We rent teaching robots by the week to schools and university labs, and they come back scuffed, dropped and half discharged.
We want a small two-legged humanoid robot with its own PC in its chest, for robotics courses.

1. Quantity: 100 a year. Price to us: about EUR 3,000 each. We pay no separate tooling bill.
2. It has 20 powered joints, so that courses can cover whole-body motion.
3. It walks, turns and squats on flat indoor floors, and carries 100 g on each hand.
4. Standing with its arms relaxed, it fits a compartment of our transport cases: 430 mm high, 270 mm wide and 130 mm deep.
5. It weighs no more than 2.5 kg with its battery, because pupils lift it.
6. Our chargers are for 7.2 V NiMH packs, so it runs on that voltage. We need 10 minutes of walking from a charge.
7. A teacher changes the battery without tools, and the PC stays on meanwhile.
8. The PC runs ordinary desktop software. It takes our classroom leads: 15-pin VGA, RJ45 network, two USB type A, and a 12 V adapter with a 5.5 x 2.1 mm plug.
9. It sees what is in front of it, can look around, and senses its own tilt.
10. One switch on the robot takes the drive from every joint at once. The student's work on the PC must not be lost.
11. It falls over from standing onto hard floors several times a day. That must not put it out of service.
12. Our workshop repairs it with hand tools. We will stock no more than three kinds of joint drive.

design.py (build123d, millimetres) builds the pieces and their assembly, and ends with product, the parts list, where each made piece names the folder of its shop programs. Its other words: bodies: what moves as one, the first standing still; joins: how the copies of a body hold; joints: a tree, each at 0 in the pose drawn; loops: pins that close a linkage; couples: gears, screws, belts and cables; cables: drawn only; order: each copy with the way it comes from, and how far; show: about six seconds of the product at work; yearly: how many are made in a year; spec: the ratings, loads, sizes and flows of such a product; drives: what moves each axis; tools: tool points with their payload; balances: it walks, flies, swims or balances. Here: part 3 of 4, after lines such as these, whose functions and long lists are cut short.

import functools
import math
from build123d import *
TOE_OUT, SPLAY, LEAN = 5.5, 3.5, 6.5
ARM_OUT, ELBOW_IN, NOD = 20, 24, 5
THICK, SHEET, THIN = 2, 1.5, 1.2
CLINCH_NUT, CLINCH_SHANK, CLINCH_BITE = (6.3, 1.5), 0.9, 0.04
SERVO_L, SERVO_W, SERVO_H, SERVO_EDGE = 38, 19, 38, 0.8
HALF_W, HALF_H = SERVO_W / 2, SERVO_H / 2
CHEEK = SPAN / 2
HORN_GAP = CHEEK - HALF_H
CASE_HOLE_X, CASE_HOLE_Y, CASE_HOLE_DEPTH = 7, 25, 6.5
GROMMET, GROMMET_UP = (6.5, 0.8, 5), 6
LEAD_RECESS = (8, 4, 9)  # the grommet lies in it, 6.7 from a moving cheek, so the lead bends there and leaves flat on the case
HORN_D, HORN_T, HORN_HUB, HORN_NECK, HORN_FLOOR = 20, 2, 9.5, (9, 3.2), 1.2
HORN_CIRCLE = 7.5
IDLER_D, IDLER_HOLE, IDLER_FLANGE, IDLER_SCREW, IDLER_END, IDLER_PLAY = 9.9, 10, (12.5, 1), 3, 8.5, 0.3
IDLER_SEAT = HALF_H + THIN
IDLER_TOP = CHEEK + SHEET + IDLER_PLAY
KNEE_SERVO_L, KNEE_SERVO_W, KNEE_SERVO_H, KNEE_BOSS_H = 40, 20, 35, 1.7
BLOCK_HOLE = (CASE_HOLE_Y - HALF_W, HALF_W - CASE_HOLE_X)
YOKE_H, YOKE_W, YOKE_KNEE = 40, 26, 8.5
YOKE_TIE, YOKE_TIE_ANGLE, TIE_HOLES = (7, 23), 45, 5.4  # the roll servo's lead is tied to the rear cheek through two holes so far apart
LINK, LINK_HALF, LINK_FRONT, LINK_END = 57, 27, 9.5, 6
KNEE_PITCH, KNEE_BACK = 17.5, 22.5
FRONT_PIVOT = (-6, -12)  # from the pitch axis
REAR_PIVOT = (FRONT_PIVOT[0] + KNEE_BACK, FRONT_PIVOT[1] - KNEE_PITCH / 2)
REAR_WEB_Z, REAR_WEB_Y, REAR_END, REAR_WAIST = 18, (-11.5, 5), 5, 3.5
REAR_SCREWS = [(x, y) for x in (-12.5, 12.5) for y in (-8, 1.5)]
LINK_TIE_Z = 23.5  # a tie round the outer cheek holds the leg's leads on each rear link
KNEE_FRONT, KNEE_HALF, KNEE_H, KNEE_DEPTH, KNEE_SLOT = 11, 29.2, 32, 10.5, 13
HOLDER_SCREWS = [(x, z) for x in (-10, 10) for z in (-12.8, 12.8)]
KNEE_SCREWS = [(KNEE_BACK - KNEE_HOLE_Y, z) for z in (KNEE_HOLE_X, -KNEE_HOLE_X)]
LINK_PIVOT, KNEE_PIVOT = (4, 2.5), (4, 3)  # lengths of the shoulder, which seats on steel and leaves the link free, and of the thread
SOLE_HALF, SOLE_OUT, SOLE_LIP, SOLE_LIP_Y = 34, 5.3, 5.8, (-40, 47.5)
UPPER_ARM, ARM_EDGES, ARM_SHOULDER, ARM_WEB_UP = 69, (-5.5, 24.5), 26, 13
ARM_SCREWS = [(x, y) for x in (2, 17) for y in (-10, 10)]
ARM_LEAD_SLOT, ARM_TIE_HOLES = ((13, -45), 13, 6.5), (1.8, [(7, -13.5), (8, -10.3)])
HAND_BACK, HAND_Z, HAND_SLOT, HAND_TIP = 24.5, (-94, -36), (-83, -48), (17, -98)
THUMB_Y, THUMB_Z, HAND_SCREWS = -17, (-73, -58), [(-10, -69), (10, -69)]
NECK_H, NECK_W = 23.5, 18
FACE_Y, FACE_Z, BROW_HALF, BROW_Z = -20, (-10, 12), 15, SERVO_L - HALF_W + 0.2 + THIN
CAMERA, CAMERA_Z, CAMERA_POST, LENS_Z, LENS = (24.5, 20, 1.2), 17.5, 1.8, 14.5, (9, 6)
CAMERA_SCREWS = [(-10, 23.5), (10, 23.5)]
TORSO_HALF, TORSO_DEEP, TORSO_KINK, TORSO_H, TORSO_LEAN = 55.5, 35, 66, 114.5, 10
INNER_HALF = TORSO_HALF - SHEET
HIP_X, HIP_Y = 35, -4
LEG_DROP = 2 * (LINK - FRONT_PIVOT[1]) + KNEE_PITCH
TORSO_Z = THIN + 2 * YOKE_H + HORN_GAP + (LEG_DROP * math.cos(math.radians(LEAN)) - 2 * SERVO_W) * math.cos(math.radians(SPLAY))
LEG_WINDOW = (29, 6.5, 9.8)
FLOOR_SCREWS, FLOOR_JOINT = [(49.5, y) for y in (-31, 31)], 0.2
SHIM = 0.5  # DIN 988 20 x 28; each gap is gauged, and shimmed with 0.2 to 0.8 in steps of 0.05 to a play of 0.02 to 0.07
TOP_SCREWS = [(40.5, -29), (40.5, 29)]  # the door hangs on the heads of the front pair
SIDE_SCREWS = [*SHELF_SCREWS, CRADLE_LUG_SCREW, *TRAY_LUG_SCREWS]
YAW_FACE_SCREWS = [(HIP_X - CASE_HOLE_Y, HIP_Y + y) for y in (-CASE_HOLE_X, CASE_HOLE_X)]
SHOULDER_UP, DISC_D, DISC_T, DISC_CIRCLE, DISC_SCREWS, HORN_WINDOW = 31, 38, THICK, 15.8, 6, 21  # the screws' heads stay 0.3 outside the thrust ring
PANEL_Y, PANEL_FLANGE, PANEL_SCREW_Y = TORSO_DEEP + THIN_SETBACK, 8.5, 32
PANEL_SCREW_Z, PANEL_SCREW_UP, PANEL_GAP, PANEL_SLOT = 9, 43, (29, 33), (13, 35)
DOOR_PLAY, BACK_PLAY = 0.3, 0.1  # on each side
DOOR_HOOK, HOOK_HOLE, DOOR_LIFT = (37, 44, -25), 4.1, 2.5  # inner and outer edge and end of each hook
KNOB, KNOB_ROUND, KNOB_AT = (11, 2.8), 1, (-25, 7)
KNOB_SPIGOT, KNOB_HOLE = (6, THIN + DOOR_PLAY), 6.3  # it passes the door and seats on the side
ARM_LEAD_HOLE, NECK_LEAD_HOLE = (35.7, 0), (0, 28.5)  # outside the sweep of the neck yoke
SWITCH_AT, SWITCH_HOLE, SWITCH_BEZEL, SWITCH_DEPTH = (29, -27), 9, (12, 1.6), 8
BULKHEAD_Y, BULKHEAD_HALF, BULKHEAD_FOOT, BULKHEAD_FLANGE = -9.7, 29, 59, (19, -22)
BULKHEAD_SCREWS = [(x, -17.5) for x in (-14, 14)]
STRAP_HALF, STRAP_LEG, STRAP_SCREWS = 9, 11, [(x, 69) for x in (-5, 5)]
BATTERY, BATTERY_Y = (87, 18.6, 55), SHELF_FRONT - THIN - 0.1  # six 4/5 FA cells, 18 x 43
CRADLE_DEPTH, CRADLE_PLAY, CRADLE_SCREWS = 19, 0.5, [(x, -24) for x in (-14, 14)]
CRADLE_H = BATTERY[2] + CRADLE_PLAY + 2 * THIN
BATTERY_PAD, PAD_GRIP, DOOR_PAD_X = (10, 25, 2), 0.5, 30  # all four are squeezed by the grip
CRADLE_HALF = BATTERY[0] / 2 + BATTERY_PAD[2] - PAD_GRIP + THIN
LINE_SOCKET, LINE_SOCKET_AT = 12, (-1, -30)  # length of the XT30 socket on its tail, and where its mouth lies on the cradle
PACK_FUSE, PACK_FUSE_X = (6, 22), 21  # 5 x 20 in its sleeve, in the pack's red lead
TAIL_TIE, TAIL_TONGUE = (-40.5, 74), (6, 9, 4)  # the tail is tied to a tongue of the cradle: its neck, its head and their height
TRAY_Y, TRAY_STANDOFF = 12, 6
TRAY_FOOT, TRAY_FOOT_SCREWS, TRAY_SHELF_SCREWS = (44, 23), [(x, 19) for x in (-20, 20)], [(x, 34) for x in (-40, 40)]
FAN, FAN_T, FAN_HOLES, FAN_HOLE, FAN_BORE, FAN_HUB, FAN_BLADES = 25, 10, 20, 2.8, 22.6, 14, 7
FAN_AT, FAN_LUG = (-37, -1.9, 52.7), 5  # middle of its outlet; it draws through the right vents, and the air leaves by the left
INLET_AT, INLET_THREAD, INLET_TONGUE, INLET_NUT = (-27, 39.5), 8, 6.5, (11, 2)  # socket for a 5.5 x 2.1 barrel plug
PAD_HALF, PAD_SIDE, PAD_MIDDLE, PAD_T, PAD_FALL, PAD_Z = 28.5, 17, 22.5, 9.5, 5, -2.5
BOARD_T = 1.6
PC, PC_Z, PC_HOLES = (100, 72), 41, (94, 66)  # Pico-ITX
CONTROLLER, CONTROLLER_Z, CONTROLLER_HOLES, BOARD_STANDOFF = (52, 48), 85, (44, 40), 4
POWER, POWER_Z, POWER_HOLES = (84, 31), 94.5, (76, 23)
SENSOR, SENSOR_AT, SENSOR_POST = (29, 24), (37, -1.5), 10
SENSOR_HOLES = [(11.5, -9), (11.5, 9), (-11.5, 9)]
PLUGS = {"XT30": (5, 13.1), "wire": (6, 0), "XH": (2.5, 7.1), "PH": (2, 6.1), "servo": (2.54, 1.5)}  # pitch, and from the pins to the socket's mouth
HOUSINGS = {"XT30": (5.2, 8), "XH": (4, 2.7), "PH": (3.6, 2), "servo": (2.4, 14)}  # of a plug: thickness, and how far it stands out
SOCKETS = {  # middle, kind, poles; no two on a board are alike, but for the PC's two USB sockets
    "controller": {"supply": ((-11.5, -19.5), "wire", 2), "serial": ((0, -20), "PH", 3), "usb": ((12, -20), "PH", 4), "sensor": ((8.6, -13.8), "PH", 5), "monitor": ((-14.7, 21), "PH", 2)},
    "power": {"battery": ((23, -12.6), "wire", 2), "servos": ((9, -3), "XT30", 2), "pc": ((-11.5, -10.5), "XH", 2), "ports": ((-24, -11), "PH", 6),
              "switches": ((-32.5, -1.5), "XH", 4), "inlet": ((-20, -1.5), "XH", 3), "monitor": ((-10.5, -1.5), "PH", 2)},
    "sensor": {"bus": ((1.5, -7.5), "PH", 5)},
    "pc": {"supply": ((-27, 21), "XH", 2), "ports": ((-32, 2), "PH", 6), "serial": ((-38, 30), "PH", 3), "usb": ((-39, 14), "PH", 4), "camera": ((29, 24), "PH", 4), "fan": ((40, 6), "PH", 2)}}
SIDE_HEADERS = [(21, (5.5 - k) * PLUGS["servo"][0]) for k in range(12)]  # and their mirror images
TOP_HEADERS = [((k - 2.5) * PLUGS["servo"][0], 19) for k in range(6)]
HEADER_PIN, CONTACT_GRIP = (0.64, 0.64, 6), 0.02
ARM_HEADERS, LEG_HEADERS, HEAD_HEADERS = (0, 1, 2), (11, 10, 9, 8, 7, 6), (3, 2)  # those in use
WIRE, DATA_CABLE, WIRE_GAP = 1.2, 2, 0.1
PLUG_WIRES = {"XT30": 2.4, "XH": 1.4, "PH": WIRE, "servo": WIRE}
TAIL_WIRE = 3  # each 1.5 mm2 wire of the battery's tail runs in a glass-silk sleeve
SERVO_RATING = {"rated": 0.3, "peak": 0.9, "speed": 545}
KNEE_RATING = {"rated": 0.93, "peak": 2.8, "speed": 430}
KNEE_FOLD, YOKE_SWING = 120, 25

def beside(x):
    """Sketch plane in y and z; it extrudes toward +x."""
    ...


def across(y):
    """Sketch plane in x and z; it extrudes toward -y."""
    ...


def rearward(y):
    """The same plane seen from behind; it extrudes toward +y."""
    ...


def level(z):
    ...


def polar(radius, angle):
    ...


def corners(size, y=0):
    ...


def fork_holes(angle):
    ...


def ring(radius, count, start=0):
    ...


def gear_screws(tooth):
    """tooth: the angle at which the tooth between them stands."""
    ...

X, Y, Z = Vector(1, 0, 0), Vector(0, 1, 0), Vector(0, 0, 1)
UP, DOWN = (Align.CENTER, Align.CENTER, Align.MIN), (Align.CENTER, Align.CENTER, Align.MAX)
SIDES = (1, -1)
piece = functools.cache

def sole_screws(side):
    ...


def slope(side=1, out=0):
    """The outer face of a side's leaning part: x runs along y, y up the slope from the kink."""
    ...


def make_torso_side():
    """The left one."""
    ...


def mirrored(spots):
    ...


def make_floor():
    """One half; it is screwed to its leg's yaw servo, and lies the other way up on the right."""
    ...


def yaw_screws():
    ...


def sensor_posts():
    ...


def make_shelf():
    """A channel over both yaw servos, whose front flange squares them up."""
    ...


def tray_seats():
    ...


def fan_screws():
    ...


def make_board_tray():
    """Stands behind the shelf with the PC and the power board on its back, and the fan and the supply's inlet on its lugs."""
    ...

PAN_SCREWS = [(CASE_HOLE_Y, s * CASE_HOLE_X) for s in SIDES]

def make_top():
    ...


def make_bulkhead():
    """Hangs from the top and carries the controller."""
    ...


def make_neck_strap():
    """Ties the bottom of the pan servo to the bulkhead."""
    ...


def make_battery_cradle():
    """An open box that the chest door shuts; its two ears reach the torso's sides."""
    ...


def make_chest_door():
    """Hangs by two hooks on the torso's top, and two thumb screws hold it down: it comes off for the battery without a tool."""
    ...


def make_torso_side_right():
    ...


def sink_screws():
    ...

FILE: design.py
@piece
def make_plug(kind, poles):
    """What stands out of the socket, with the rib that keys all but a servo's; more than two poles of PH take a round cable."""
    pitch, (thick, height) = PLUGS[kind][0], HOUSINGS[kind]
    wire, count = (DATA_CABLE, 1) if kind == "PH" and poles > 2 else (PLUG_WIRES[kind], poles)
    with BuildPart() as plug:
        Box(poles * pitch + (0 if kind == "servo" else 1), thick, height, align=UP)
        if kind == "servo":  # the header is open: turned round, the plug only meets the pulse's series resistor
            chamfer(plug.edges().filter_by(Axis.Z).group_by(Axis.Y)[-1], 0.5)
        else:
            with Locations((0, thick / 2)):
                Box(pitch / 2, 0.8, height, align=UP)
        grip = HEADER_PIN[2] if kind == "servo" else 0
        with GridLocations(pitch, 0, count, 1):
            if grip:
                Box(HEADER_PIN[0] - CONTACT_GRIP, HEADER_PIN[1] - CONTACT_GRIP, grip, align=UP, mode=Mode.SUBTRACT)
            with Locations((0, 0, grip)):
                Cylinder((wire + WIRE_GAP) / 2, height - grip, align=UP, mode=Mode.SUBTRACT)
    return plug.part


@piece
def make_line_socket():
    """An XT30 socket on the end of a lead; its mouth lies on z = 0."""
    pitch = PLUGS["XT30"][0]
    with BuildPart() as socket:
        Box(2 * pitch + 1, HOUSINGS["XT30"][0], LINE_SOCKET, align=DOWN)
        with GridLocations(pitch, 0, 2, 1):
            Hole((TAIL_WIRE + WIRE_GAP) / 2)
    return socket.part


@piece
def make_servo_header():
    pitch, base = PLUGS["servo"]
    with BuildPart() as header:
        Box(3 * pitch, HOUSINGS["servo"][0], base, align=UP)
        with Locations((0, 0, base)), GridLocations(pitch, 0, 3, 1):
            Box(*HEADER_PIN, align=UP)
    return header.part


# Laying out
def flipped(place):
    plane = Plane(place)
    image = lambda v: Vector(-v.X, v.Y, v.Z)
    return Plane(image(plane.origin), -image(plane.x_dir), image(plane.z_dir)).location


class Frame:
    """A link's coordinates in the product; with hand = -1 they are mirrored in x."""

    def __init__(self, place=Location(), hand=1):
        self.place, self.hand = place, hand

    def __mul__(self, move):
        return Frame(self.place * (move if self.hand > 0 else flipped(move)), self.hand)

    def upside_down(self):
        return Frame(self.place * Rot(0, 180, 0), -self.hand)

    def point(self, spot=(0, 0, 0)):
        x, y, z = spot
        return [round(v, 4) for v in (self.place * Pos(self.hand * x, y, z)).position]

    def way(self, way):
        x, y, z = Vector(way).normalized()
        return [round(v, 6) for v in (self.place * Pos(self.hand * x, y, z)).position - self.place.position]

    def axis(self, way):
        return [self.hand * v for v in self.way(way)]


def facing(spot, out, along):
    """A place whose z points out, and whose y lies along."""
    return Plane(spot, Vector(along).cross(Vector(out)), out).location


HANDED = {"Block front", "Block rear", "Yoke", "Side plate", "Thigh link", "Shank link", "Knee cheek", "Knee arm", "Upper arm", "Elbow holder", "Forearm", "Hand"}
PAN = {length: f"Screw M2x{length}" for length in (3, 3.5, 4, 4.5, 6, 7)}  # from 6 on, they go two diameters into the servos' cases
WAFER = "Screw M2x12"
FLAT = {length: f"Countersunk screw M2x{length}" for length in (3, 4, 6)}
places, bodies, order, joins, joints, drives, loops, couples, tools = {}, {"torso": []}, [], [], [], [], [], [], []


def copy(name, frame, body):
    if name in HANDED:
        name += " left" if frame.hand > 0 else " right"
    places.setdefault(name, []).append(frame.place)
    bodies.setdefault(body, []).append(f"{name}-{len(places[name])}")
    return bodies[body][-1]


def put(steps, names, frame=None, *moves):
    """One step of the order; moves: the way out of its place, in that frame."""
    step = {"put": [names] if isinstance(names, str) else names}
    if len(moves) == 1:
        step |= {"from": frame.way(moves[0]), "travel": round(Vector(moves[0]).length, 1)}
    elif moves:
        step["path"] = [[round(v * Vector(move).length, 4) for v in frame.way(move)] for move in moves]
    steps.append(step)
    return step["put"][0]


def fit(steps, name, frame, body, *moves):
    return put(steps, copy(name, frame, body), frame, *moves)


def fasten(steps, name, frame, body, face, spots, travel=12):
    """Screws whose heads bear on the plane face, at its spots."""
    names = [copy(name, frame * (face.location * Pos(*spot)), body) for spot in spots]
    put(steps, names, frame, face.z_dir * travel)
    return names


def aside(name, steps):
    order.append({"group": name, "steps": steps})
    return "@" + name


def toward(plane, spots):
    """The same plane seen from its other side, and the spots on it."""
    return Plane(plane.origin, plane.x_dir, -plane.z_dir), [(u, -v) for u, v in spots]


def hinge(name, on, moves, frame, spot, axis, span=None):
    joints.append({"name": name, "type": "hinge", "on": on, "moves": moves, "at": frame.point(spot), "axis": frame.axis(axis), **({"range": span} if span else {})})


def drive(name, on, moves, frame, spot, axis, span, by, rating=SERVO_RATING):
    hinge(name, on, moves, frame, spot, axis, span)
    drives.append({"joint": name, "by": by, **rating})


def servo(steps, case_frame, case_body, horn_frame, horn_body, *moves, kind="Servo"):
    pair = [copy(kind + " case", case_frame, case_body), copy(kind + " output", horn_frame, horn_body)]
    put(steps, pair, case_frame, *moves)
    return pair


def horn(steps, frame, body, kind="Horn"):
    fit(steps, kind, frame, body, Z * 12)
    fasten(steps, "Centre screw", frame, body, level(HORN_FLOOR), [(0, 0)])


def pin(steps, servo_frame, body, kind="Idler"):
    """The idler goes through a bracket's cheek onto the servo's bottom."""
    frame = servo_frame * facing((0, 0, -CHEEK - IDLER_TOP), -Z, Y)
    fit(steps, kind, frame, body, Z * 12)
    fasten(steps, WAFER, frame, body, level(IDLER_FLANGE[1]), ring(IDLER_SCREW, 2))


ROLL_SERVO = facing((-HALF_W, -CHEEK, -HALF_W), -Y, X)
PITCH_SERVO = facing((-CHEEK, -HALF_W, HALF_W), -X, Y)
FRONT_HORN, INNER_HORN = facing((0, -CHEEK, 0), -Y, X), facing((-CHEEK, 0, 0), -X, Y)
FRONT_CHEEK = across(-CHEEK - SHEET)


def block(name, frame, body, roll, pitch, thrust=False):
    """Two crossed servos; roll and pitch: the frame and the body of each horn; thrust: with a plate for a thrust ring round the pitch horn."""
    steps = []
    roller = servo(steps, frame * ROLL_SERVO, body, *roll)
    pitcher = servo(steps, frame * PITCH_SERVO, body, *pitch, X * 30)
    fit(steps, "Block front", frame, body, -Y * 30)
    fit(steps, "Block rear", frame, body, Y * 20)
    corner = [(BLOCK_HOLE[0], -BLOCK_HOLE[1])]
    fasten(steps, PAN[6], frame, body, across(-IDLER_SEAT), corner)
    fasten(steps, PAN[6], frame, body, *toward(across(IDLER_SEAT), corner))
    fasten(steps, FLAT[6], frame, body, beside(IDLER_SEAT), [BLOCK_HOLE])
    fasten(steps, FLAT[6], frame, body, *toward(beside(-IDLER_SEAT), [BLOCK_HOLE]))
    if thrust:
        fit(steps, "Shoulder plate", Frame(frame.place * Pos(-frame.hand * (HALF_H + THIN / 2), -HALF_W, HALF_W)), body, -frame.hand * X * 15)
        fasten(steps, PAN[6], frame, body, *toward(beside(-IDLER_SEAT), [(BLOCK_HOLE[0], HALF_W + CASE_HOLE_X)]))
    horn(steps, *roll)
    horn(steps, *pitch)
    return aside(name, steps), roller, pitcher


def bushes(steps, name, frame, body, holder, inner, spots):
    for s in SIDES:
        names = [copy(name, frame * facing((s * inner, y, z), s * X, Y), body) for y, z in spots]
        put(steps, names, frame, -s * X * 10)
        joins.extend([each, holder, "press"] for each in names)


def nuts(steps, frame, body, sheet, inner, spots):
    """Clinch nuts in the inner face of a wall, which lies at x = inner."""
    inward = X * -math.copysign(1, inner)
    names = [copy("Clinch nut", frame * facing((inner, y, z), inward, Y), body) for y, z in spots]
    put(steps, names, frame, inward * 10)
    joins.extend([each, sheet, "press"] for each in names)


def pivots(steps, name, frame, body, head, spots):
    fasten(steps, name, frame, body, beside(head), spots)
    fasten(steps, name, frame, body, *toward(beside(-head), spots))

def side_plate(steps, frame, body, block_frame, block_body):
    inner = []
    plate = fit(inner, "Side plate", frame, body)
    for s in SIDES:
        nuts(inner, frame, body, plate, s * CHEEK, [FRONT_PIVOT, REAR_PIVOT])
    put(steps, aside(body, inner), frame, -Z * 50)
    fasten(steps, PAN[3.5], frame, body, *toward(beside(-CHEEK - SHEET), fork_holes(-90)))
    pin(steps, block_frame * PITCH_SERVO, block_body)


def hang(steps, group, yoke, body, block_frame, block_body):
    """A block slides into the fork of its yoke."""
    put(steps, group, yoke, (-6, 0, -6), (0, 0, -45))
    fasten(steps, PAN[3.5], yoke, body, FRONT_CHEEK, fork_holes(45))
    pin(steps, block_frame * ROLL_SERVO, block_body)


TORSO = Frame(Pos(0, 0, TORSO_Z))
frames = {"torso": TORSO}


def leg(side, torso):
    yoke, hip, plate, thigh, rear_thigh, knee, shank, rear_shank, ankle_plate, ankle, foot = (
        f"{side} {n}" for n in ("hip yoke", "hip block", "hip plate", "thigh", "rear thigh", "knee", "shank", "rear shank", "ankle plate", "ankle block", "foot"))
    to_plate, to_knee = Pos(0, -HALF_W, HALF_W) * Rot(LEAN, 0, 0), Pos(0, FRONT_PIVOT[0], -LEG_DROP / 2)
    to_block = Rot(0, -SPLAY, 0) * Pos(HALF_W, 0, HALF_W)
    yaw = torso * Pos(HIP_X, HIP_Y, -HORN_GAP) * Rot(0, 0, TOE_OUT)
    f = {yoke: yaw * Pos(-HALF_W, 0, -YOKE_H)}
    f[hip] = f[yoke] * to_block
    f[plate] = f[hip] * to_plate
    f[knee] = f[plate] * to_knee
    under = f[knee].upside_down()
    f[thigh], f[shank] = f[knee] * Pos(0, 0, KNEE_PITCH / 2), under * Pos(0, 0, KNEE_PITCH / 2)
    f[rear_thigh], f[rear_shank] = f[knee] * Pos(0, KNEE_BACK, 0), under * Pos(0, KNEE_BACK, 0)
    f[ankle_plate] = under * to_knee.inverse()
    f[ankle] = f[ankle_plate] * Rot(LEAN, 0, 0) * Pos(0, HALF_W, -HALF_W)
    ankle_yoke = f[ankle] * Pos(-HALF_W, 0, -HALF_W) * Rot(0, -SPLAY, 0)
    f[foot] = ankle_yoke.upside_down() * Pos(HALF_W + SOLE_OUT, -HALF_W, -YOKE_H - THIN)
    frames.update(f | {side + " ankle yoke": ankle_yoke})

    # Hip
    hip_block, hip_roll, hip_pitch = block(hip, f[hip], hip, (f[yoke] * FRONT_HORN, yoke), (f[plate] * INNER_HORN, plate))
    steps, yaw_horn = [], yaw * facing((0, 0, 0), -Z, -X)
    hip_yaw = servo(steps, torso * facing((HIP_X, HIP_Y, -HORN_GAP), -Z, -X), "torso", yaw_horn, yoke)
    fit(steps, "Floor", torso if torso.hand > 0 else torso.upside_down() * Pos(0, 0, THIN), "torso", -torso.hand * Z * 15)
    fasten(steps, PAN[6], torso, "torso", *toward(level(-THIN), YAW_FACE_SCREWS))
    horn(steps, yaw_horn, yoke)
    fit(steps, "Thrust ring", yaw * Pos(0, 0, SHIM), yoke, -Z * 10)
    fit(steps, "Shim ring", yaw, yoke, -Z * 10)
    fit(steps, "Yoke", f[yoke], yoke, -Z * 20)
    fasten(steps, PAN[3.5], yaw_horn, yoke, level(SHEET), ring(HORN_CIRCLE, 4, 45))
    hang(steps, hip_block, f[yoke], yoke, f[hip], hip)
    side_plate(steps, f[plate], plate, f[hip], hip)
    upper = aside(side + " hip", steps)

    # Ankle and foot
    ankle_block, ankle_roll, ankle_pitch = block(ankle, f[ankle], ankle, (ankle_yoke * FRONT_HORN, foot), (f[ankle_plate] * INNER_HORN, ankle_plate))
    steps = []
    sole = fit(steps, "Sole", f[foot], foot)
    fit(steps, "Yoke", ankle_yoke, foot, -Z * 20)
    fasten(steps, FLAT[3], f[foot], foot, *toward(level(0), sole_screws(1)))
    joins.append([fit(steps, "Foot cover", f[foot], foot, Z * 60), sole, "glue"])
    hang(steps, ankle_block, ankle_yoke, foot, f[ankle], ankle)
    side_plate(steps, f[ankle_plate], ankle_plate, f[ankle], ankle)
    lower = aside(side + " ankle", steps)

    # Links
    links, gears = {}, {}
    for body, name, tooth in ((thigh, "Thigh link", Z), (shank, "Shank link", -Z), (rear_thigh, "Rear link", None), (rear_shank, "Rear link", None)):
        steps = []
        bushes(steps, "Link bush", f[body], body, fit(steps, name, f[body], body), LINK_HALF - SHEET, [(0, LINK)])
        for s in SIDES if tooth else ():
            gear = f[body] * facing((s * (LINK_HALF - SHEET), 0, 0), -s * X, tooth)
            gears[body, s] = fit(steps, "Knee gear", gear, body, Z * 10)
            fasten(steps, FLAT[4], gear, body, *toward(level(-SHEET), gear_screws(90)))
        links[body] = aside(body, steps)
    steps = []
    knee_frame = fit(steps, "Knee frame", f[knee], knee)
    bushes(steps, "Knee bush", f[knee], knee, knee_frame, KNEE_HALF - SHEET, ring(KNEE_PITCH / 2, 2, 90))
    front = aside(side + " knee frame", steps)

    # Knee
    steps, axis = [], f[rear_thigh]
    knee_servo = axis * facing((-CHEEK, 0, 0), -X, -Y)
    knee_drive = servo(steps, knee_servo, knee, knee_servo, rear_shank, kind="Knee servo")
    fit(steps, "Knee holder", f[knee], knee, -Y * 20)
    pivots(steps, FLAT[6], f[knee], knee, KNEE_SERVO_H / 2 + SHEET, KNEE_SCREWS)
    for hand in SIDES:
        fit(steps, "Knee cheek", Frame(axis.place, hand), rear_thigh, X * 20)
    horn(steps, knee_servo, rear_shank, "Knee horn")
    fit(steps, "Knee arm", axis, rear_shank, -Z * 30)
    fasten(steps, PAN[4], axis, rear_shank, *toward(beside(-CHEEK - THICK), fork_holes(-90)))
    pin(steps, knee_servo, knee, "Knee idler")
    for body, length in ((rear_thigh, 3), (rear_shank, 3.5)):
        put(steps, links[body], f[body], Z * 20)
        fasten(steps, PAN[length], f[body], body, level(REAR_WEB_Z + SHEET), REAR_SCREWS)
    put(steps, front, f[knee], -Y * 30)
    fasten(steps, FLAT[3], f[knee], knee, across(-KNEE_FRONT), HOLDER_SCREWS)
    joins.append([fit(steps, "Knee pad", f[knee] * Pos(0, -KNEE_FRONT, PAD_Z), knee, -Y * 15), knee_frame, "glue"])
    for body in (thigh, shank):
        put(steps, links[body], f[body], Z * 70)
        pivots(steps, "Knee pivot", f[body], body, LINK_HALF - SHEET + KNEE_PIVOT[0], [(0, 0)])
    for group, body in ((upper, plate), (lower, ankle_plate)):
        put(steps, group, f[body], Z * 50)
        pivots(steps, "Link pivot", f[body], body, CHEEK + CLINCH_SHANK + LINK_PIVOT[0], [FRONT_PIVOT, REAR_PIVOT])

    drive(side + " hip yaw", "torso", yoke, yaw, (0, 0, 0), Z, [-30 - TOE_OUT, 30 - TOE_OUT], hip_yaw)
    joints[-1]["after"] = {side + " hip roll": 8}  # with the feet side by side, the heels would meet
    # The hip's roll ends outward just before the block meets the web of its yoke.
    drive(side + " hip roll", yoke, hip, f[yoke], (0, 0, 0), -Y, [-10 - SPLAY, YOKE_SWING - SPLAY], hip_roll[::-1])
    joints[-1]["after"] = {("right" if side == "left" else "left") + " hip roll": 15}  # inward, the other leg makes way
    drive(side + " hip pitch", hip, plate, f[plate], (0, 0, 0), -X, [LEAN - 60, LEAN + 60], hip_pitch)
    hinge(side + " rear hip pivot", plate, rear_thigh, f[plate], (0, *REAR_PIVOT), -X, [0, KNEE_FOLD / 2])
    hinge(side + " rear knee pivot", rear_thigh, knee, axis, (0, 0, 0), X, [0, KNEE_FOLD / 2])
    drive(side + " knee", knee, rear_shank, axis, (0, 0, 0), X, [0, KNEE_FOLD / 2], knee_drive, KNEE_RATING)  # thigh and shank each turn by this angle
    hinge(side + " rear ankle pivot", rear_shank, ankle_plate, axis, (0, 0, -LINK), -X, [0, KNEE_FOLD / 2])
    hinge(side + " shank pivot", knee, shank, f[knee], (0, 0, -KNEE_PITCH / 2), X, [0, KNEE_FOLD / 2])
    hinge(side + " thigh pivot", knee, thigh, f[knee], (0, 0, KNEE_PITCH / 2), X, [-KNEE_FOLD / 2, 0])
    drive(side + " ankle pitch", ankle_plate, ankle, f[ankle_plate].upside_down(), (0, 0, 0), -X, [-45 - LEAN, 45 - LEAN], ankle_pitch[::-1])
    drive(side + " ankle roll", ankle, foot, ankle_yoke.upside_down(), (0, 0, 0), -Y, [SPLAY - YOKE_SWING, SPLAY + YOKE_SWING], ankle_roll)
    for link, body in ((thigh, plate), (shank, ankle_plate)):
        loops.append({"between": [link, body], "at": f[link].point((0, 0, LINK)), "axis": f[link].way(X)})
    couples.append({"follows": side + " thigh pivot", "drive": side + " shank pivot", "ratio": -1, "between": [gears[thigh, 1], gears[shank, 1]]})
    return aside(side + " leg", steps)


def arm(side, torso):
    """A side of the torso with its shoulder, and the steps that hang the arm on it once the torso's back is shut."""
    shoulder, upper, fore = (f"{side} {n}" for n in ("shoulder", "upper arm", "forearm"))
    seat = torso * Pos(TORSO_HALF, 0, TORSO_KINK) * Rot(0, -TORSO_LEAN, 0) * Pos(DISC_T + CHEEK, 0, SHOULDER_UP)
    f = {shoulder: seat * Pos(0, HALF_W, -HALF_W)}
    f[upper] = f[shoulder] * Pos(-HALF_W, 0, -HALF_W) * Rot(0, TORSO_LEAN - ARM_OUT, 0)
    elbow = f[upper] * Pos(0, 0, -UPPER_ARM)
    f[fore] = elbow * Rot(0, ELBOW_IN, 0)
    frames.update(f)

    steps = []
    sheet = fit(steps, "Forearm", f[fore], fore)
    hand = fit(steps, "Hand", f[fore], fore, -X * 40)
    fasten(steps, PAN[3], f[fore], fore, beside(HAND_BACK), HAND_SCREWS)
    joins.append([fit(steps, "Hand pad", f[fore] * facing((HAND_BACK, 0, 0), X, Z), fore, (0, -15, 15)), sheet, "glue"])
    forearm = aside(fore, steps)

    steps = []
    elbow_drive = servo(steps, elbow * FRONT_HORN, upper, f[fore] * FRONT_HORN, fore)
    fit(steps, "Elbow holder", elbow, upper, Z * 30)
    fasten(steps, PAN[6], elbow, upper, across(-IDLER_SEAT), [(CASE_HOLE_Y, CASE_HOLE_X)])
    fasten(steps, PAN[6], elbow, upper, *toward(across(IDLER_SEAT), [(CASE_HOLE_Y, s * CASE_HOLE_X) for s in SIDES]))
    horn(steps, f[fore] * FRONT_HORN, fore)
    fit(steps, "Upper arm", f[upper], upper, Z * 15)
    fasten(steps, PAN[3], elbow, upper, level(ARM_WEB_UP + SHEET), ARM_SCREWS)
    put(steps, forearm, f[fore], (25, 0, -25))
    fasten(steps, PAN[3.5], f[fore], fore, FRONT_CHEEK, fork_holes(-45))
    pin(steps, elbow * FRONT_HORN, upper)
    joins.append([fit(steps, "Elbow pad", elbow * facing((SERVO_L - HALF_W, 0, 0), X, Y), upper, Z * 15), elbow_drive[0], "glue"])
    limb = aside(side + " arm", steps)

    pitch_horn = seat * INNER_HORN
    servos, roll, pitch = block(shoulder, f[shoulder], shoulder, (f[upper] * FRONT_HORN, upper), (pitch_horn, "torso"), thrust=True)
    steps, disc = [], pitch_horn * facing((0, 0, DISC_T), -Z, -X)
    turn = Rot(0, 0, 90 - 90 * torso.hand)  # cap and cover are the same on both sides
    wall = fit(steps, "Torso side" if torso.hand > 0 else "Torso side right", torso, "torso")
    nuts(steps, torso, "torso", wall, INNER_HALF, [KNOB_AT])
    fit(steps, "Shoulder disc", disc, "torso", Z * 10)
    fasten(steps, PAN[3.5], disc, "torso", level(DISC_T), ring(DISC_CIRCLE, DISC_SCREWS))
    fit(steps, "Shim ring", disc * Pos(0, 0, DISC_T), "torso", Z * 10)
    fit(steps, "Thrust ring", disc * Pos(0, 0, DISC_T + SHIM), "torso", Z * 10)
    put(steps, servos, seat, X * 20)
    fasten(steps, PAN[4], pitch_horn, "torso", level(DISC_T), ring(HORN_CIRCLE, 4, 45))
    outward = Frame(f[shoulder].place * turn)
    cap = fit(steps, "Shoulder cap", outward, shoulder, (15, 0, 15))
    fasten(steps, PAN[7], f[shoulder], shoulder, beside(IDLER_SEAT + THIN), [(-HALF_W, HALF_W + s * IDLER_SCREW) for s in SIDES])
    joins.append([fit(steps, "Shoulder cover", outward, shoulder, (25, 0, 25)), cap, "glue"])
    flank, steps = aside(side + " side", steps), []
    put(steps, limb, f[upper], (35, 0, -35))
    fasten(steps, PAN[3.5], f[upper], upper, FRONT_CHEEK, fork_holes(-45))
    pin(steps, f[shoulder] * ROLL_SERVO, shoulder)

    drive(side + " shoulder pitch", "torso", shoulder, seat, (0, 0, 0), -X, [-90, 90], pitch[::-1])
    drive(side + " shoulder roll", shoulder, upper, f[upper], (0, 0, 0), -Y, [-ARM_OUT, 100 - ARM_OUT], roll)
    drive(side + " elbow", upper, fore, elbow, (0, 0, 0), -Y, [ELBOW_IN - 90, ELBOW_IN + 20], elbow_drive)
    joints[-1]["after"] = {side + " shoulder roll": 45}  # with the arm down, the hand would meet the hip
    tools.append({"on": hand, "at": f[fore].point((HAND_BACK - 8, 0, HAND_Z[0] + 10)), "payload_kg": 0.1})
    return flank, steps


def head():
    """The head, on the torso's top plate."""
    pan = TORSO * Pos(0, 0, TORSO_H + HORN_GAP)
    neck = frames["neck"] = pan * Pos(0, 0, NECK_H)
    frame = frames["head"] = neck * Rot(NOD, 0, 0)
    tilt_servo, tilt_horn = (each * facing((CHEEK, 0, 0), X, Z) for each in (frame, neck))
    pan_servo = pan * facing((0, 0, 0), Z, X)

    steps = []
    tilt_drive = servo(steps, tilt_servo, "head", tilt_horn, "neck")
    skull = fit(steps, "Head frame", frame, "head", -Y * 35)
    fasten(steps, FLAT[6], frame, "head", beside(IDLER_SEAT), [(-CASE_HOLE_X, CASE_HOLE_Y)])
    fasten(steps, FLAT[6], frame, "head", *toward(beside(-IDLER_SEAT), [(-CASE_HOLE_X, CASE_HOLE_Y)]))
    horn(steps, tilt_horn, "neck")
    fit(steps, "Camera", frame * across(FACE_Y).location, "head", Z * 15)
    fasten(steps, PAN[4.5], frame, "head", across(FACE_Y - CAMERA_POST - CAMERA[2]), CAMERA_SCREWS)
    joins.append([fit(steps, "Chin", frame * Pos(0, FACE_Y, 0), "head", -Y * 25), skull, "glue"])
    joins.append([fit(steps, "Helmet", frame, "head", Z * 35), skull, "glue"])
    face = aside("head", steps)

    steps = []
    top = fit(steps, "Top", TORSO, "torso")
    pan_drive = servo(steps, pan_servo, "torso", pan_servo, "neck", -Z * 15)
    fasten(steps, PAN[6], TORSO, "torso", level(TORSO_H + THIN), PAN_SCREWS)
    grommets = [copy("Grommet", TORSO * Pos(*spot, TORSO_H + THIN), "torso") for spot in mirrored([ARM_LEAD_HOLE]) + [NECK_LEAD_HOLE]]
    put(steps, grommets, TORSO, Z * 10)
    inner = []
    bulkhead = fit(inner, "Bulkhead", TORSO, "torso")
    standoffs(inner, "Board standoff", bulkhead, across(BULKHEAD_Y), corners(CONTROLLER_HOLES, CONTROLLER_Z))
    put(steps, aside("bulkhead", inner), TORSO, -Z * 70)
    fasten(steps, PAN[3], TORSO, "torso", level(TORSO_H + THIN), BULKHEAD_SCREWS)
    fit(steps, "Neck strap", TORSO, "torso", -Z * 30)
    fasten(steps, PAN[6], TORSO, "torso", *toward(level(TORSO_H - SERVO_H - THIN), ring(IDLER_SCREW, 2, 90)))
    fasten(steps, PAN[3], TORSO, "torso", *toward(across(BULKHEAD_Y + THIN), STRAP_SCREWS), 20)
    mount(steps, "controller", controller, across(BULKHEAD_Y - BOARD_STANDOFF), CONTROLLER_Z, CONTROLLER_HOLES)
    switches = [copy("Switch", TORSO * Pos(x, y, TORSO_H + THIN), "torso") for x, y in mirrored([SWITCH_AT])]
    put(steps, switches, TORSO, Z * 15)
    joins.extend([each, top, "snap"] for each in switches + grommets)
    horn(steps, pan_servo, "neck")
    fit(steps, "Neck yoke", neck, "neck", Z * 15)
    fasten(steps, PAN[3.5], pan, "neck", level(SHEET), ring(HORN_CIRCLE, 4, 45))
    put(steps, face, neck, Z * 35)
    fasten(steps, PAN[3.5], neck, "neck", beside(CHEEK + SHEET), fork_holes(-90))
    pin(steps, tilt_servo, "head")

    drive("head pan", "torso", "neck", pan, (0, 0, 0), Z, [-80, 80], pan_drive)
    drive("head tilt", "neck", "head", frame, (0, 0, 0), X, [-30 - NOD, 30 - NOD], tilt_drive[::-1])
    return aside("top", steps)


def standoffs(steps, name, sheet, far_face, spots):
    names = [copy(name, TORSO * (far_face.location * Pos(*spot)), "torso") for spot in spots]
    put(steps, names, TORSO, far_face.z_dir * -12)
    joins.extend([each, sheet, "press"] for each in names)


def computer(frame):
    steps = []
    pc = fit(steps, "PC board", frame, "torso")
    fit(steps, "PC heat sink", frame, "torso", -Z * 15)
    fasten(steps, PAN[6], frame, "torso", level(BOARD_T), sink_screws())
    for name, way in (("PC memory", -Y), ("PC flash card", Y)):
        joins.append([fit(steps, name, frame, "torso", way * 40), pc, "press"])
    return aside("computer", steps)


def mouth(board, name):
    """Where a plug meets its socket; z points out of it. The XT30 lies flat on its board."""
    (x, y), kind, _ = SOCKETS[board][name]
    if kind == "XT30":
        return frames[board] * facing((x + PLUGS[kind][1], y, BOARD_T + HOUSINGS[kind][0] / 2), X, Z)
    return frames[board] * Pos(x, y, BOARD_T + PLUGS[kind][1])


def plug_in(steps, board):
    for name, (_, kind, poles) in SOCKETS[board].items():
        if kind in HOUSINGS:
            fit(steps, f"{kind} plug {poles}", mouth(board, name), "torso", Z * (8 if kind == "XT30" else 25))


def channels():
    """Each servo header of the controller, as (spot, angle, in use)."""
    sides = [((s * x, y), 0, k in ARM_HEADERS + LEG_HEADERS) for s in (-1, 1) for k, (x, y) in enumerate(SIDE_HEADERS)]
    return sides + [(spot, 90, k in HEAD_HEADERS) for k, spot in enumerate(TOP_HEADERS)]


def controller(frame):
    steps = []
    bare = fit(steps, "Controller", frame, "torso")
    for spot, angle, _ in channels():
        joins.append([fit(steps, "Servo header", frame * (Pos(*spot, BOARD_T) * Rot(0, 0, angle)), "torso", Z * 10), bare, "solder"])
    return aside("controller", steps)


def plug_in_servos(steps):
    for k, (spot, angle, used) in enumerate(channels(), 1):
        if used:
            place = frames["controller"] * (Pos(*spot, BOARD_T + PLUGS["servo"][1]) * Rot(0, 0, angle))
            joins.append([fit(steps, "Servo plug", place, "torso", Z * 25), f"Servo header-{k}", "press"])


def mount(steps, board, build, seat, height, pattern):
    """A board on four standoffs; build gives its copy or group."""
    frame = frames[board] = TORSO * (seat.location * Pos(0, height))
    put(steps, build(frame), frame, Z * 35)
    fasten(steps, "Board screw", frame, "torso", level(BOARD_T), corners(pattern))


def tray():
    steps = []
    sheet = fit(steps, "Board tray", TORSO, "torso")
    standoffs(steps, "PC standoff", sheet, rearward(TRAY_Y), tray_seats())
    fan = frames["fan"] = TORSO * facing(FAN_AT, -X, Z)
    put(steps, [copy("Fan frame", fan, "torso"), copy("Fan rotor", fan, "fan")], fan, X * 30)
    fasten(steps, WAFER, TORSO, "torso", *toward(beside(FAN_AT[0] - FAN_T), fan_screws()), 14)
    hinge("fan", "torso", "fan", fan, (0, 0, 0), Z)
    return aside("tray", steps)


def pad(steps, sheet, spot, way):
    """A strip of foam on a sheet, halfway up the battery."""
    place = TORSO * facing((*spot, THIN + BATTERY[2] / 2), way, Z)
    joins.append([fit(steps, "Battery pad", place, "torso", Z * 15), sheet, "glue"])


def robot():
    hands = {"left": TORSO, "right": Frame(TORSO.place, -1)}
    legs = {side: leg(side, torso) for side, torso in hands.items()}
    sides = {side: arm(side, torso) for side, torso in hands.items()}
    top, behind = head(), TORSO * Rot(0, 0, 180)

    steps = []
    sheet = fit(steps, "Back panel", behind, "torso")
    joins.append([fit(steps, "Back cover", behind * Pos(0, -PANEL_Y, 0), "torso", -Y * 20), sheet, "glue"])
    back = aside("back", steps)

    steps = []
    sheet = fit(steps, "Chest door", TORSO, "torso")
    joins.append([fit(steps, "Body cover", TORSO * Pos(0, -PANEL_Y, 0), "torso", -Y * 20), sheet, "glue"])
    for s in SIDES:
        pad(steps, sheet, (s * DOOR_PAD_X, THIN - PANEL_Y), Y)
    door = aside("door", steps)

    steps = []
    cradle = fit(steps, "Battery cradle", TORSO, "torso")
    for s in SIDES:
        pad(steps, cradle, (s * (CRADLE_HALF - THIN), BATTERY_Y - BATTERY[1] / 2), -s * X)
    box = aside("cradle", steps)

    knobs = {}
    for side, torso in hands.items():
        steps, seat = [], torso * facing((TORSO_HALF + KNOB_SPIGOT[1], *KNOB_AT), X, Y)
        knob = fit(steps, "Door knob", seat, "torso")
        joins.append([*fasten(steps, "Door screw", seat, "torso", level(KNOB[1]), [(0, 0)]), knob, "press"])
        knobs[side] = aside(side + " thumb screw", steps)

    # Pelvis
    steps = []
    fit(steps, "Shelf", TORSO, "torso")
    for side, torso in hands.items():
        put(steps, legs[side], torso, -Z * 12, X * 60)
        fasten(steps, PAN[6], torso, "torso", level(SERVO_H + THIN), yaw_screws(), 20)
    put(steps, box, TORSO, -Y * 30)
    fasten(steps, FLAT[3], TORSO, "torso", level(THIN), CRADLE_SCREWS)
    fasten(steps, "Sensor post", TORSO, "torso", level(SERVO_H + THIN), sensor_posts(), 20)
    frames["sensor"] = TORSO * Pos(*SENSOR_AT, SERVO_H + THIN + SENSOR_POST)
    fit(steps, "Inertial board", frames["sensor"], "torso", Z * 15)
    fasten(steps, PAN[4.5], frames["sensor"], "torso", level(BOARD_T), SENSOR_HOLES)
    plug_in(steps, "sensor")
    put(steps, tray(), TORSO, Y * 40)
    fasten(steps, PAN[3], TORSO, "torso", level(THIN), TRAY_FOOT_SCREWS)
    fasten(steps, PAN[3], TORSO, "torso", rearward(TRAY_Y + THIN), TRAY_SHELF_SCREWS)

    # Sides and top
    for side, torso in hands.items():
        put(steps, sides[side][0], torso, X * 40)
        fasten(steps, PAN[3], torso, "torso", beside(TORSO_HALF), SIDE_SCREWS)
        fasten(steps, PAN[3], torso, "torso", *toward(level(-THIN), FLOOR_SCREWS))
    put(steps, top, TORSO, Z * 70)
    for name, spot in zip(("Hook screw", PAN[3]), TOP_SCREWS):
        fasten(steps, name, TORSO, "torso", level(TORSO_H + THIN), mirrored([spot]))

    # From behind, with every socket in reach
    seat = rearward(TRAY_Y + TRAY_STANDOFF)
    mount(steps, "pc", computer, seat, PC_Z, PC_HOLES)
    mount(steps, "power", lambda frame: copy("Power board", frame, "torso"), seat, POWER_Z, POWER_HOLES)
    inlet = frames["inlet"] = TORSO * facing((*INLET_AT, 0), -Z, Y)
    fit(steps, "Supply inlet", inlet, "torso", Z * 20)
    fit(steps, "Inlet nut", TORSO * Pos(*INLET_AT, THIN), "torso", Z * 15)
    plug_in(steps, "pc")
    plug_in(steps, "power")
    put(steps, back, TORSO, Y * 40)
    for torso in hands.values():
        fasten(steps, PAN[3], torso, "torso", beside(TORSO_HALF + BACK_PLAY + THIN), [(PANEL_SCREW_Y, PANEL_SCREW_Z)])
        fasten(steps, PAN[3], torso, "torso", slope().offset(BACK_PLAY + THIN), [(PANEL_SCREW_Y, PANEL_SCREW_UP)])
    for side in hands:
        steps += sides[side][1]

    # From the front
    plug_in(steps, "controller")
    plug_in_servos(steps)
    fit(steps, "Battery", TORSO * Pos(0, BATTERY_Y - BATTERY[1] / 2, THIN + BATTERY[2] / 2), "torso", -Y * 30)
    line = frames["battery plug"] = TORSO * facing((*LINE_SOCKET_AT, CRADLE_H + HOUSINGS["XT30"][0] / 2), X, Z)
    fuse = frames["pack fuse"] = TORSO * facing((PACK_FUSE_X, LINE_SOCKET_AT[1] + PLUGS["XT30"][0] / 2, CRADLE_H + PACK_FUSE[0] / 2), X, Z)
    for name, place in (("XT30 socket", line), ("XT30 plug 2", line), ("Pack fuse", fuse)):  # mated outside, and laid in
        joins.append([put(steps, copy(name, place, "torso"), TORSO, -Y * 20), cradle, "rests"])
    put(steps, door, TORSO, Z * DOOR_LIFT, -Y * 30)
    for side, torso in hands.items():
        put(steps, knobs[side], torso, X * 10)
    order.extend(steps)


robot()


# Cables: a route is a list of (body, spot), with a third vector where a flat lead must lie square to it
RED, BLACK, WHITE = "red plastic", "black plastic", "#b9b7ae plastic"
SERVO_WIRES, PAIR = (WHITE, RED, BLACK), (RED, BLACK)
cables = []


def at(body, *spots, normal=None, frame=None):
    """Points of a route, from a body's coordinates."""
    frame = frame or frames[body]
    return [(body, Vector(frame.point(spot)), Vector(frame.way(normal)) if normal else None) for spot in spots]


def lane(route, number):
    """The place of one lead in a bundle."""
    return [(body, spot + normal * number * (WIRE + WIRE_GAP), normal) for body, spot, normal in route]


def headings(route):
    """A cable runs straight out of its grommet and into its plug."""
    chords = [(b[1] - a[1]).normalized() for a, b in zip(route, route[1:])]
    return [chords[0]] * 2 + [(a + b).normalized() for a, b in zip(chords[1:-2], chords[2:-1])] + [chords[-1]] * 2


def lead(route, colours, d, ends=(None, None), row=X):
    """Wires side by side along a route; ends: their pitch at each end, if they spread there; row: the way the colours run at the last."""
    pitches = [ends[0]] * 2 + [None] * (len(route) - 4) + [ends[1]] * 2
    sideways, wires = Vector(0.3, 0.5, 0.8), [[] for _ in colours]
    for (body, spot, normal), way, pitch in zip(route, headings(route), pitches):
        side = way.cross(normal) if normal else sideways - way * way.dot(sideways)
        sideways = side.normalized() * math.copysign(1, side.dot(sideways))
        for k, wire in enumerate(wires):
            wire.append([body, [round(v, 2) for v in spot + sideways * (k - (len(wires) - 1) / 2) * (pitch or d + WIRE_GAP)], [round(v, 3) for v in way]])
    cables.extend({"d": d, "finish": colour, "through": wire} for colour, wire in zip(colours, wires if sideways.dot(row) > 0 else wires[::-1]))


def data(route):
    lead(route, ["#3a3a3c plastic"], DATA_CABLE)


def into(board, spot, kind, normal=Y):
    """The last two points of a route: square to a board, through a plug."""
    socket_top, plug_length = BOARD_T + PLUGS[kind][1], HOUSINGS.get(kind, (0, 3))[1]
    contact = socket_top + (HEADER_PIN[2] if kind == "servo" else 0)
    return at("torso", (*spot, socket_top + plug_length), (*spot, contact), normal=normal, frame=frames[board])


def socket(board, name, shift=0):
    """shift: along the row of poles."""
    (x, y), kind, _ = SOCKETS[board][name]
    return into(board, (x + shift, y), kind)


def through_plug(frame, length):
    """Along an XT30 plug or, with a negative length, its socket, toward the mouth."""
    return at("torso", (0, 0, length), (0, 0, math.copysign(2, length)), normal=Y, frame=frame)


def servo_lead(route, header, row):
    lead(route + into("controller", header, "servo", Y if row.X else X), SERVO_WIRES, WIRE, (None, PLUGS["servo"][0]), row)


def side_lead(route, torso, k):
    x, y = SIDE_HEADERS[k]
    servo_lead(route + at("torso", (x + 14, -31.5, CONTROLLER_Z + y), (x + 6, -33.7, CONTROLLER_Z + y), normal=Z, frame=torso), (torso.hand * x, y), torso.hand * X)


def tie(name, route, k):
    body, spot, normal = route[k]
    way = headings(route)[k]
    order.append({"put": [copy(name, Frame(facing(spot, way, normal - way * way.dot(normal))), body)], "in_place": "tied"})


def anchor(name, body, sheet, frame, spot, way, out):
    """A tie that holds a lead on a sheet's face; way: how the lead runs, out: where the face looks."""
    place = frame * facing(spot, way, frame.hand * way.cross(out))
    order.append({"put": [copy(name, place, body)], "in_place": "tied"})
    joins.append([bodies[body][-1], next(each for each in bodies[body] if each.startswith(sheet)), "tie"])


OUTLET = HALF_W - LEAD_RECESS[1] + GROMMET[1]  # from a servo's axis to its grommet's face
GROMMET_OUT, GROMMET_BACK = HALF_W + OUTLET, HALF_H - GROMMET_UP


def from_roll(block):
    """Flat on the servo's end, 2 from the side plate, and out at the back."""
    return (at(block, (-GROMMET_OUT, GROMMET_BACK, -HALF_W), (-GROMMET_OUT - 0.4, GROMMET_BACK, -HALF_W), (-18.9, 14.2, -HALF_W), normal=(1, -1, 0))
            + at(block, (-20, 17.7, -HALF_W), (-20, 23.5, -8.5), normal=X))


def from_pitch(block):
    return at(block, (GROMMET_BACK, -GROMMET_OUT, HALF_W), (GROMMET_BACK, -GROMMET_OUT - 0.4, HALF_W), normal=X)


def over_yoke(block, body, frame):
    """A roll servo's lead passes close to the roll axis and is tied on the yoke, so it crosses the side plate beyond the plate's sweep."""
    (x, z), (run, rise), face = YOKE_TIE, polar(1, YOKE_TIE_ANGLE), CHEEK + SHEET
    anchor("Yoke tie", body, "Yoke ", frame, (x, face, z), Vector(run, 0, rise), Y)
    tied = [(x + k * run, face + (WIRE + WIRE_GAP) / 2, z + k * rise) for k in (-4, 0, 4)]
    return from_roll(block) + at(block, (-18, 27.5, -4), normal=(2, -1, 0)) + at(body, (-3.5, 26, 13), *tied, normal=Y, frame=frame)


def on_link(body, *steps):
    """The bundle is tied on a rear link's outer cheek, so it bends about the knee's axis and stays out from between the links."""
    frame, middle = frames[body], sum(REAR_WEB_Y) / 2
    anchor("Link tie", body, "Rear link", frame, (LINK_HALF, middle, LINK_TIE_Z), frame.hand * Z, X)
    return at(body, *[(LINK_HALF + 1.5 * (WIRE + WIRE_GAP), middle, LINK_TIE_Z + step) for step in steps], normal=Y)

def wire_leg(side, torso):
    """The pitch leads rise from their notches through the gap that the front links and the yokes leave at the ends of their ranges.
    The bundle is tied at the torso's window and beside the hip's pitch axis; its loop between them is 55 long, where yaw, roll and pitch together take 51."""
    yoke, hip, plate, thigh, knee, shank, ankle_plate, ankle, foot = (
        f"{side} {n}" for n in ("hip yoke", "hip block", "hip plate", "rear thigh", "knee", "rear shank", "ankle plate", "ankle block", "foot"))
    heel = frames[side + " ankle yoke"]
    loop = (at("torso", (76, 2, -6), normal=(0, 3, 1), frame=torso) + at("torso", (72, -6.5, 4), normal=(-1, 4, 1), frame=torso)
            + at("torso", (60.5, -9, 9), (54.8, -8.5, LEG_WINDOW[2]), (50.3, -10.5, 13), (50.3, -18, 22), (50.3, -24, 35), (50.3, -25, 50), (47, -28, 62), normal=Y, frame=torso))
    upper = on_link(thigh, -2.5, 0, 2.5) + at(thigh, (32.5, 1.5, 42), normal=Y) + at(plate, (32, 4, -16), (31.5, 1.5, -4.5), normal=Y) + at(hip, (39, 3, 15), normal=(-1, 5, -2))
    lower = at(ankle_plate, (31, 2, -10), normal=Y) + at(shank, (31.5, -8.5, 46), normal=Y) + on_link(shank, 2.5, 0, -2.5) + at(knee, (34, KNEE_BACK, 0), normal=Y)
    hip_pitch = (from_pitch(hip) + at(hip, (14.6, -20.4, 11.5), normal=(0, 3, -1)) + at(hip, (17.1, -21.3, 14.8), normal=(-2, 5, -2)) + at(hip, (19.7, -20.4, 16.2), normal=(1, 4, -1))
                 + at(hip, (24.7, -18.6, 15.8), normal=(1, -1, 6)) + at(hip, (28.5, -15.8, 13.6), normal=(1, 0, 4)) + at(hip, (37, -6, 14), normal=(0, 1, -1)))
    ankle_pitch = (from_pitch(ankle) + at(ankle, (14.4, -19.4, 10.2), normal=(3, 1, 0)) + at(ankle, (18.3, -20.9, 12.5), normal=Y) + at(ankle, (24.5, -19, 15), normal=(0, 1, -2))
                   + at(ankle, (29, -14.5, 12.5), normal=(1, 1, 1)) + at(ankle, (31, -9.5, 7.5), normal=Y))
    hip_roll = (over_yoke(hip, yoke, frames[yoke]) + at(yoke, (15, 26, 34), normal=Y) + at(yoke, (23.5, 25.5, 39.5), normal=(-1, 1, -1))
                + at(yoke, (28, 19, 39.5), (28.5, 8.5, 38), normal=X) + at(yoke, (40, 3, 36), normal=Y))
    ankle_roll = (over_yoke(ankle, foot, heel) + at(foot, (22, 27.5, 34), (31.5, 26.5, 34), (38.5, 25, 29), normal=Y, frame=heel) + at(foot, (43.5, 20, 19), normal=X + Y, frame=heel)
                  + at(ankle, (35.5, 7.5, 5), normal=X) + at(ankle, (32.5, -3.5, 4.5), normal=Y))
    knee_end = KNEE_BACK + KNEE_SERVO_W / 2 + GROMMET[1]
    from_knee = at(knee, (KNEE_SERVO_H / 2 - GROMMET_UP, knee_end, 0), (13.5, knee_end + 2.5, 0), normal=X) + at(knee, (21.5, 39, 1.5), (29, 33, 8))
    yaw = (at("torso", (HIP_X + OUTLET, HIP_Y, SERVO_H - GROMMET_UP), (45.5, HIP_Y, SERVO_H - GROMMET_UP), normal=Z, frame=torso)
           + at("torso", (49.5, -6.5, 32), (50.3, -11, 32.5), (49.9, -17.8, 34), (49.9, -20.8, 39.5), frame=torso))
    routes = [hip_pitch + lane(loop, -2),
              ankle_pitch + lane(lower + upper + loop, -1),
              ankle_roll + lower + upper + loop,
              from_knee + lane(upper + loop, 1),
              hip_roll + lane(loop[1:], 2),
              yaw + lane(loop[-2:], 3)]
    for route, header in zip(routes, LEG_HEADERS):
        side_lead(route, torso, header)
    bundle = lower + upper + loop
    tie("Hip tie", loop, 2)
    for k in (0, len(lower + upper) - 2):
        tie("Leg tie", bundle, k)


def wire_arm(side, torso):
    """The leads hang in a loop behind the shoulder, 110 long where its whole pitch takes 93; a tie under the grommet takes any pull."""
    shoulder, upper = side + " shoulder", side + " upper arm"
    slot_x, slot_z = ARM_LEAD_SLOT[0]
    x, y = ARM_LEAD_HOLE
    loop = (at(shoulder, (-4, 30, 4), (-9.5, 32, -3), (-12, 35, -12), normal=Y)
            + at("torso", (66, 47, 73), (58.5, 48, 71), (55, 48, 80), (55, 47, 96), (53, 42, 111), normal=Y, frame=torso)
            + at("torso", (47.5, 30, 120.5), (41, 14, 122), normal=(-1, 0.4, 0), frame=torso))
    inside = at("torso", (x + 0.5, y + 3, 120), (x, y, TORSO_H), (x, y - 0.5, 109.3), (x, -5, 101), (37, -19, 94), normal=-X, frame=torso)
    elbow = (at(upper, (-OUTLET, GROMMET_BACK, -UPPER_ARM), (-10.5, GROMMET_BACK, -UPPER_ARM), normal=(1, 0, 2))
             + at(upper, (-14.5, 13.5, -66.5), (-15.5, 15, -60), (-11.5, 16, -51.5), (-2, 16.5, slot_z - 1), (slot_x - 6, 19, slot_z), (slot_x - 2, CHEEK + SHEET / 2, slot_z))
             + at(upper, (slot_x + 1, 26.5, -40), (13, 26, -27), (12, 27.5, -14), normal=Y) + at(shoulder, (8, 28.5, -4), (4.5, 29, 4), normal=Y))
    pitch = from_pitch(shoulder) + at(shoulder, (14.5, -19.5, HALF_W), (18.5, -20.5, 9), normal=(1, -2, 0)) + at(shoulder, (21.4, -16.5, 6), (21.4, -9, -2), (21.4, 6, -3), (21.4, 18, -3), normal=X) + at(shoulder, (19.5, 26, -2), (13.5, 30.3, 2), (5, 30.5, 5.5))
    roll = from_roll(shoulder) + at(shoulder, (-16, 27.3, -6), (-6, 27.3, -5), (2.5, 27.3, -2), (2, 27.7, 3.5))
    for route, number, header in zip((roll, elbow, pitch), (-1, 0, 1), ARM_HEADERS):
        side_lead(route + lane(loop + inside, number), torso, header)
    for k in (1, len(loop) + 2):
        tie("Leg tie", loop + inside, k)


def wire_head():
    """Both leads of the head loop out behind the neck, 60 long where its whole pan takes 50."""
    through = NECK_LEAD_HOLE[1]
    notch = at("torso", (-24, -3, 110.5), (-24, -11, 112.5), (-19, -25, 112), normal=Z) + at("torso", (-7, -34, 107), normal=Y)
    tilt = (at("head", (-GROMMET_BACK, 0, -OUTLET), (-GROMMET_BACK, 0, -10), normal=X) + at("head", (-12.5, 2.5, -14.5), (-12, 9, -16)) + at("neck", (-10, 22, -10))
            + at("torso", (-9, 37, 136), (-7, 48, 133), (-5, 48, 124), (-3, 37, 121.5)) + at("torso", (-1, through + 1, 119), (-0.8, through - 1.5, TORSO_H), normal=Y)
            + at("torso", (-1.3, 26.5, 111.6), (-4.5, 23, 110.6), (-8, 20, 111.2), (-13, 14, 111), (-19, 6, 110)))
    pan = at("torso", *[(x, 0, TORSO_H - SERVO_H + GROMMET_UP) for x in (-OUTLET, -10.5)], normal=Z) + at("torso", (-15, 0, 85), (-17.5, 0.5, 91), (-21, 2, 101))
    for route, number, header in zip((tilt, pan), (0.5, -0.5), HEAD_HEADERS):
        servo_lead(route + lane(notch, number), TOP_HEADERS[header], Z)
    data(at("head", (0, FACE_Y - CAMERA_POST + 3.5, LENS_Z), (0, -16, LENS_Z - 1), (0, -13.5, 7), (1, -14, -6), (2, -10, -14), (3, 0, -16)) + at("neck", (4, 14, -12.5), (4, 25, -9))
         + at("torso", (4, 38, 136.5), (4, 49, 133), (3.5, 49, 123.5), (2.5, 38, 121), (1.5, through + 2.5, 118.5), (1, through + 1.3, 113), (-1, 30, 106), (-7, 30.5, 97), (-15, 31, 84), (-24, 33, 72), (-28.3, 32, 66.5))
         + socket("pc", "camera"))


def wire_torso():
    heavy, solder, xh, ph = (PLUGS[kind][0] for kind in ("XT30", "wire", "XH", "PH"))
    thick, plug, line, top = PLUG_WIRES["XT30"], HOUSINGS["XT30"][1], frames["battery plug"], THIN + BATTERY[2]
    pads = SOCKETS["power"]["battery"][0]

    # Battery: the fuse lies in the pack's red lead, and a tie on the cradle keeps every pull and bend off the tail's solder joints
    fuse, (tie_x, tie_z), middle = frames["pack fuse"], TAIL_TIE, BATTERY_Y - BATTERY[1] / 2
    on_fuse = lambda *spots: at("torso", *[(0, 0, z) for z in spots], frame=fuse)
    in_plug = lambda pole: at("torso", (pole * heavy / 2, 0, plug), (pole * heavy / 2, 0, 2), frame=line)
    lead(at("torso", (42, middle + 1.3, top - 0.3), (41.5, -24.4, top + 1), (38.5, -26.5, top + 3.9)) + on_fuse(PACK_FUSE[1] / 2 + 0.5, PACK_FUSE[1] / 2), [RED], thick)
    lead(on_fuse(-PACK_FUSE[1] / 2, -PACK_FUSE[1] / 2 - 1) + in_plug(1), [RED], thick)
    lead(at("torso", (42, middle - 1.3, top - 0.3), (41.5, -27.4, top + 0.9), (38.5, -30.6, top + 3.7), (30, -32.5, top + 4.3)) + in_plug(-1), [BLACK], thick)
    anchor("Tail tie", "torso", "Battery cradle", TORSO, (tie_x, BATTERY_Y, tie_z), Z, -Y)
    tied = at("torso", *[(tie_x, BATTERY_Y - (TAIL_WIRE + WIRE_GAP) / 2, tie_z + k) for k in (-1.5, 1.5)], normal=Y)
    lead(through_plug(line, -LINE_SOCKET)[::-1] + at("torso", (-22.6, -28.4, 61.2), normal=Z) + at("torso", (-34.4, -21.3, 61.3), normal=(2, -8, 1)) + at("torso", (-38.8, -18.5, 65.4), normal=(-2, -5, 3))
         + tied + at("torso", (-39, -17.3, 82), normal=Y) + at("torso", (-37, -14, 87.3), (-34.2, -8, 89.2), (-27.3, 0.8, 85.5))
         + at("torso", (*pads, -6), (*pads, 0), normal=Y, frame=frames["power"]), PAIR, TAIL_WIRE, (heavy, solder), -X)

    # Servo rail and supply
    lead(through_plug(mouth("power", "servos"), plug)[::-1] + at("torso", (-38.5, 22.2, 91.5), (-44.3, 19.7, 91.5), (-47, 12.8, 90.2), (-44.5, 3, 85), (-36.7, -6, 77.3), (-31.8, -13.8, 73.5), (-30, -26.7, 68.2), (-23.8, -30.3, 66), (-17.7, -28.6, 65.5))
         + socket("controller", "supply"), PAIR, thick, (heavy, solder), -X)
    lead(socket("power", "pc")[::-1] + at("torso", (12, 33, 82.5), (18, 34.8, 73), (26, 33, 63.5)) + socket("pc", "supply"), PAIR, PLUG_WIRES["XH"], (xh, xh), -X)
    lead(at("torso", (0, 0, -13), (0, 0, -16), normal=Y, frame=frames["inlet"])
         + at("torso", (-28.5, 36.5, 21.5), (-33, 28, 32), (-34, 23, 48), (-37, 23, 65), (-32, 23.5, 75.5), (-15, 24.5, 78), (5, 25, 77.5), (16.5, 28, 79.5), (18, 33, 86.5), (19.7, 33, 91.5)) + socket("power", "inlet"),
         PAIR, PLUG_WIRES["XH"], (4, 2 * xh), -X)

    # Switches, fan and the battery's voltage
    tags = TORSO_H + THIN - SWITCH_DEPTH - 3
    left = at("torso", (41, -14, 98), (45, 0, 94), (45.5, 14, 92.5), (44.5, 26, 92.5), (40.5, 33, 93), (36, 32.8, 93))
    right = at("torso", (-41, -14, 98.5), (-44.5, 0, 98.5), (-45, 14, 98.5), (-43, 26, 98.5), (-33, 32, 98.5), (-10, 34.3, 98), (12, 34.8, 98.5), (25, 34.8, 97.5), (29.5, 32.8, 94))
    for hand, route in zip(SIDES, (left, right)):
        torso = Frame(TORSO.place, hand)
        lead(at("torso", (*SWITCH_AT, tags), (SWITCH_AT[0], SWITCH_AT[1] + 0.5, tags - 2), normal=Y, frame=torso) + at("torso", (33, -22, 100), frame=torso) + route + socket("power", "switches", -hand * xh), PAIR, WIRE, (4, xh))
    lead(at("torso", (0, FAN / 2, 1), (0, FAN / 2 + 3, 1.5), normal=Z, frame=frames["fan"])
         + at("torso", (-42, 1, 74), (-46.5, 7, 81), (-47.5, 15, 82.5), (-47.5, 25, 81), (-46, 31, 72), (-42, 33, 56), (-40.2, 31.5, 48.5)) + socket("pc", "fan"), PAIR, WIRE, (None, ph), -X)
    lead(socket("power", "monitor")[::-1] + at("torso", (10, 31.3, 94.2)) + at("torso", (5, 32.7, 100.5), normal=Z) + at("torso", (-10, 33.6, 102.5), normal=Y + Z)
         + at("torso", (-32, 31.5, 102.5), normal=Y) + at("torso", (-42.5, 26, 102.5), (-44.7, 14, 102.5), (-44, 0, 102.5), (-40, -12, 103), (-32, -18.5, 105), (-24, -23, 105.5), (-19, -27.3, 106))
         + at("torso", (-15.3, -26.5, 106), normal=X - Y - Z) + socket("controller", "monitor"), PAIR, WIRE, (ph, ph))

    # Data
    data(socket("pc", "ports")[::-1] + at("torso", (32.2, 32, 44.5), (33, 34.8, 55), (32, 34.8, 72), (25.5, 32, 82)) + socket("power", "ports"))
    data(socket("pc", "usb")[::-1] + at("torso", (40, 32, 56.5), (45, 34.5, 66), (47.5, 34, 78), (45.5, 28, 86), (44.7, 18, 86.5), (44, 8, 85), (38, -4, 79), (33, -13, 72), (29, -21, 66), (24, -28, 65.5), (15.5, -28.5, 65.3))
         + socket("controller", "usb"))
    data(socket("pc", "serial")[::-1] + at("torso", (38.7, 31.5, 72.5), (42.5, 31.5, 79), (47, 25, 82.3), (47.5, 14, 82.5), (46, 2, 80), (42, -12, 73), (37.5, -22, 68), (31, -29.5, 65.7), (21, -33, 66), (8, -32.5, 66), (1.5, -28.5, 65.2))
         + socket("controller", "serial"))
    data(socket("sensor", "bus")[::-1] + at("torso", (38.2, -9.5, 63), (35.5, -14, 68.5), (31, -21, 69), (24, -26, 68.2), (15, -29.5, 68.5), (10, -28, 70.5)) + socket("controller", "sensor"))


for hand, name in zip(SIDES, ("left", "right")):
    wire_leg(name, Frame(TORSO.place, hand))
    wire_arm(name, Frame(TORSO.place, hand))
wire_head()
wire_torso()


if __name__ == "__main__":
    assembly = Compound(children=[
        *[place * make_torso_side() for place in places["Torso side"]],  # Torso side
        *[place * make_torso_side_right() for place in places["Torso side right"]],  # Torso side right
        *[place * make_floor() for place in places["Floor"]],  # Floor
        *[place * make_shelf() for place in places["Shelf"]],  # Shelf
        *[place * make_board_tray() for place in places["Board tray"]],  # Board tray
        *[place * make_top() for place in places["Top"]],  # Top
        *[place * make_bulkhead() for place in places["Bulkhead"]],  # Bulkhead
        *[place * make_neck_strap() for place in places["Neck strap"]],  # Neck strap
        *[place * make_battery_cradle() for place in places["Battery cradle"]],  # Battery cradle
        *[place * make_chest_door() for place in places["Chest door"]],  # Chest door
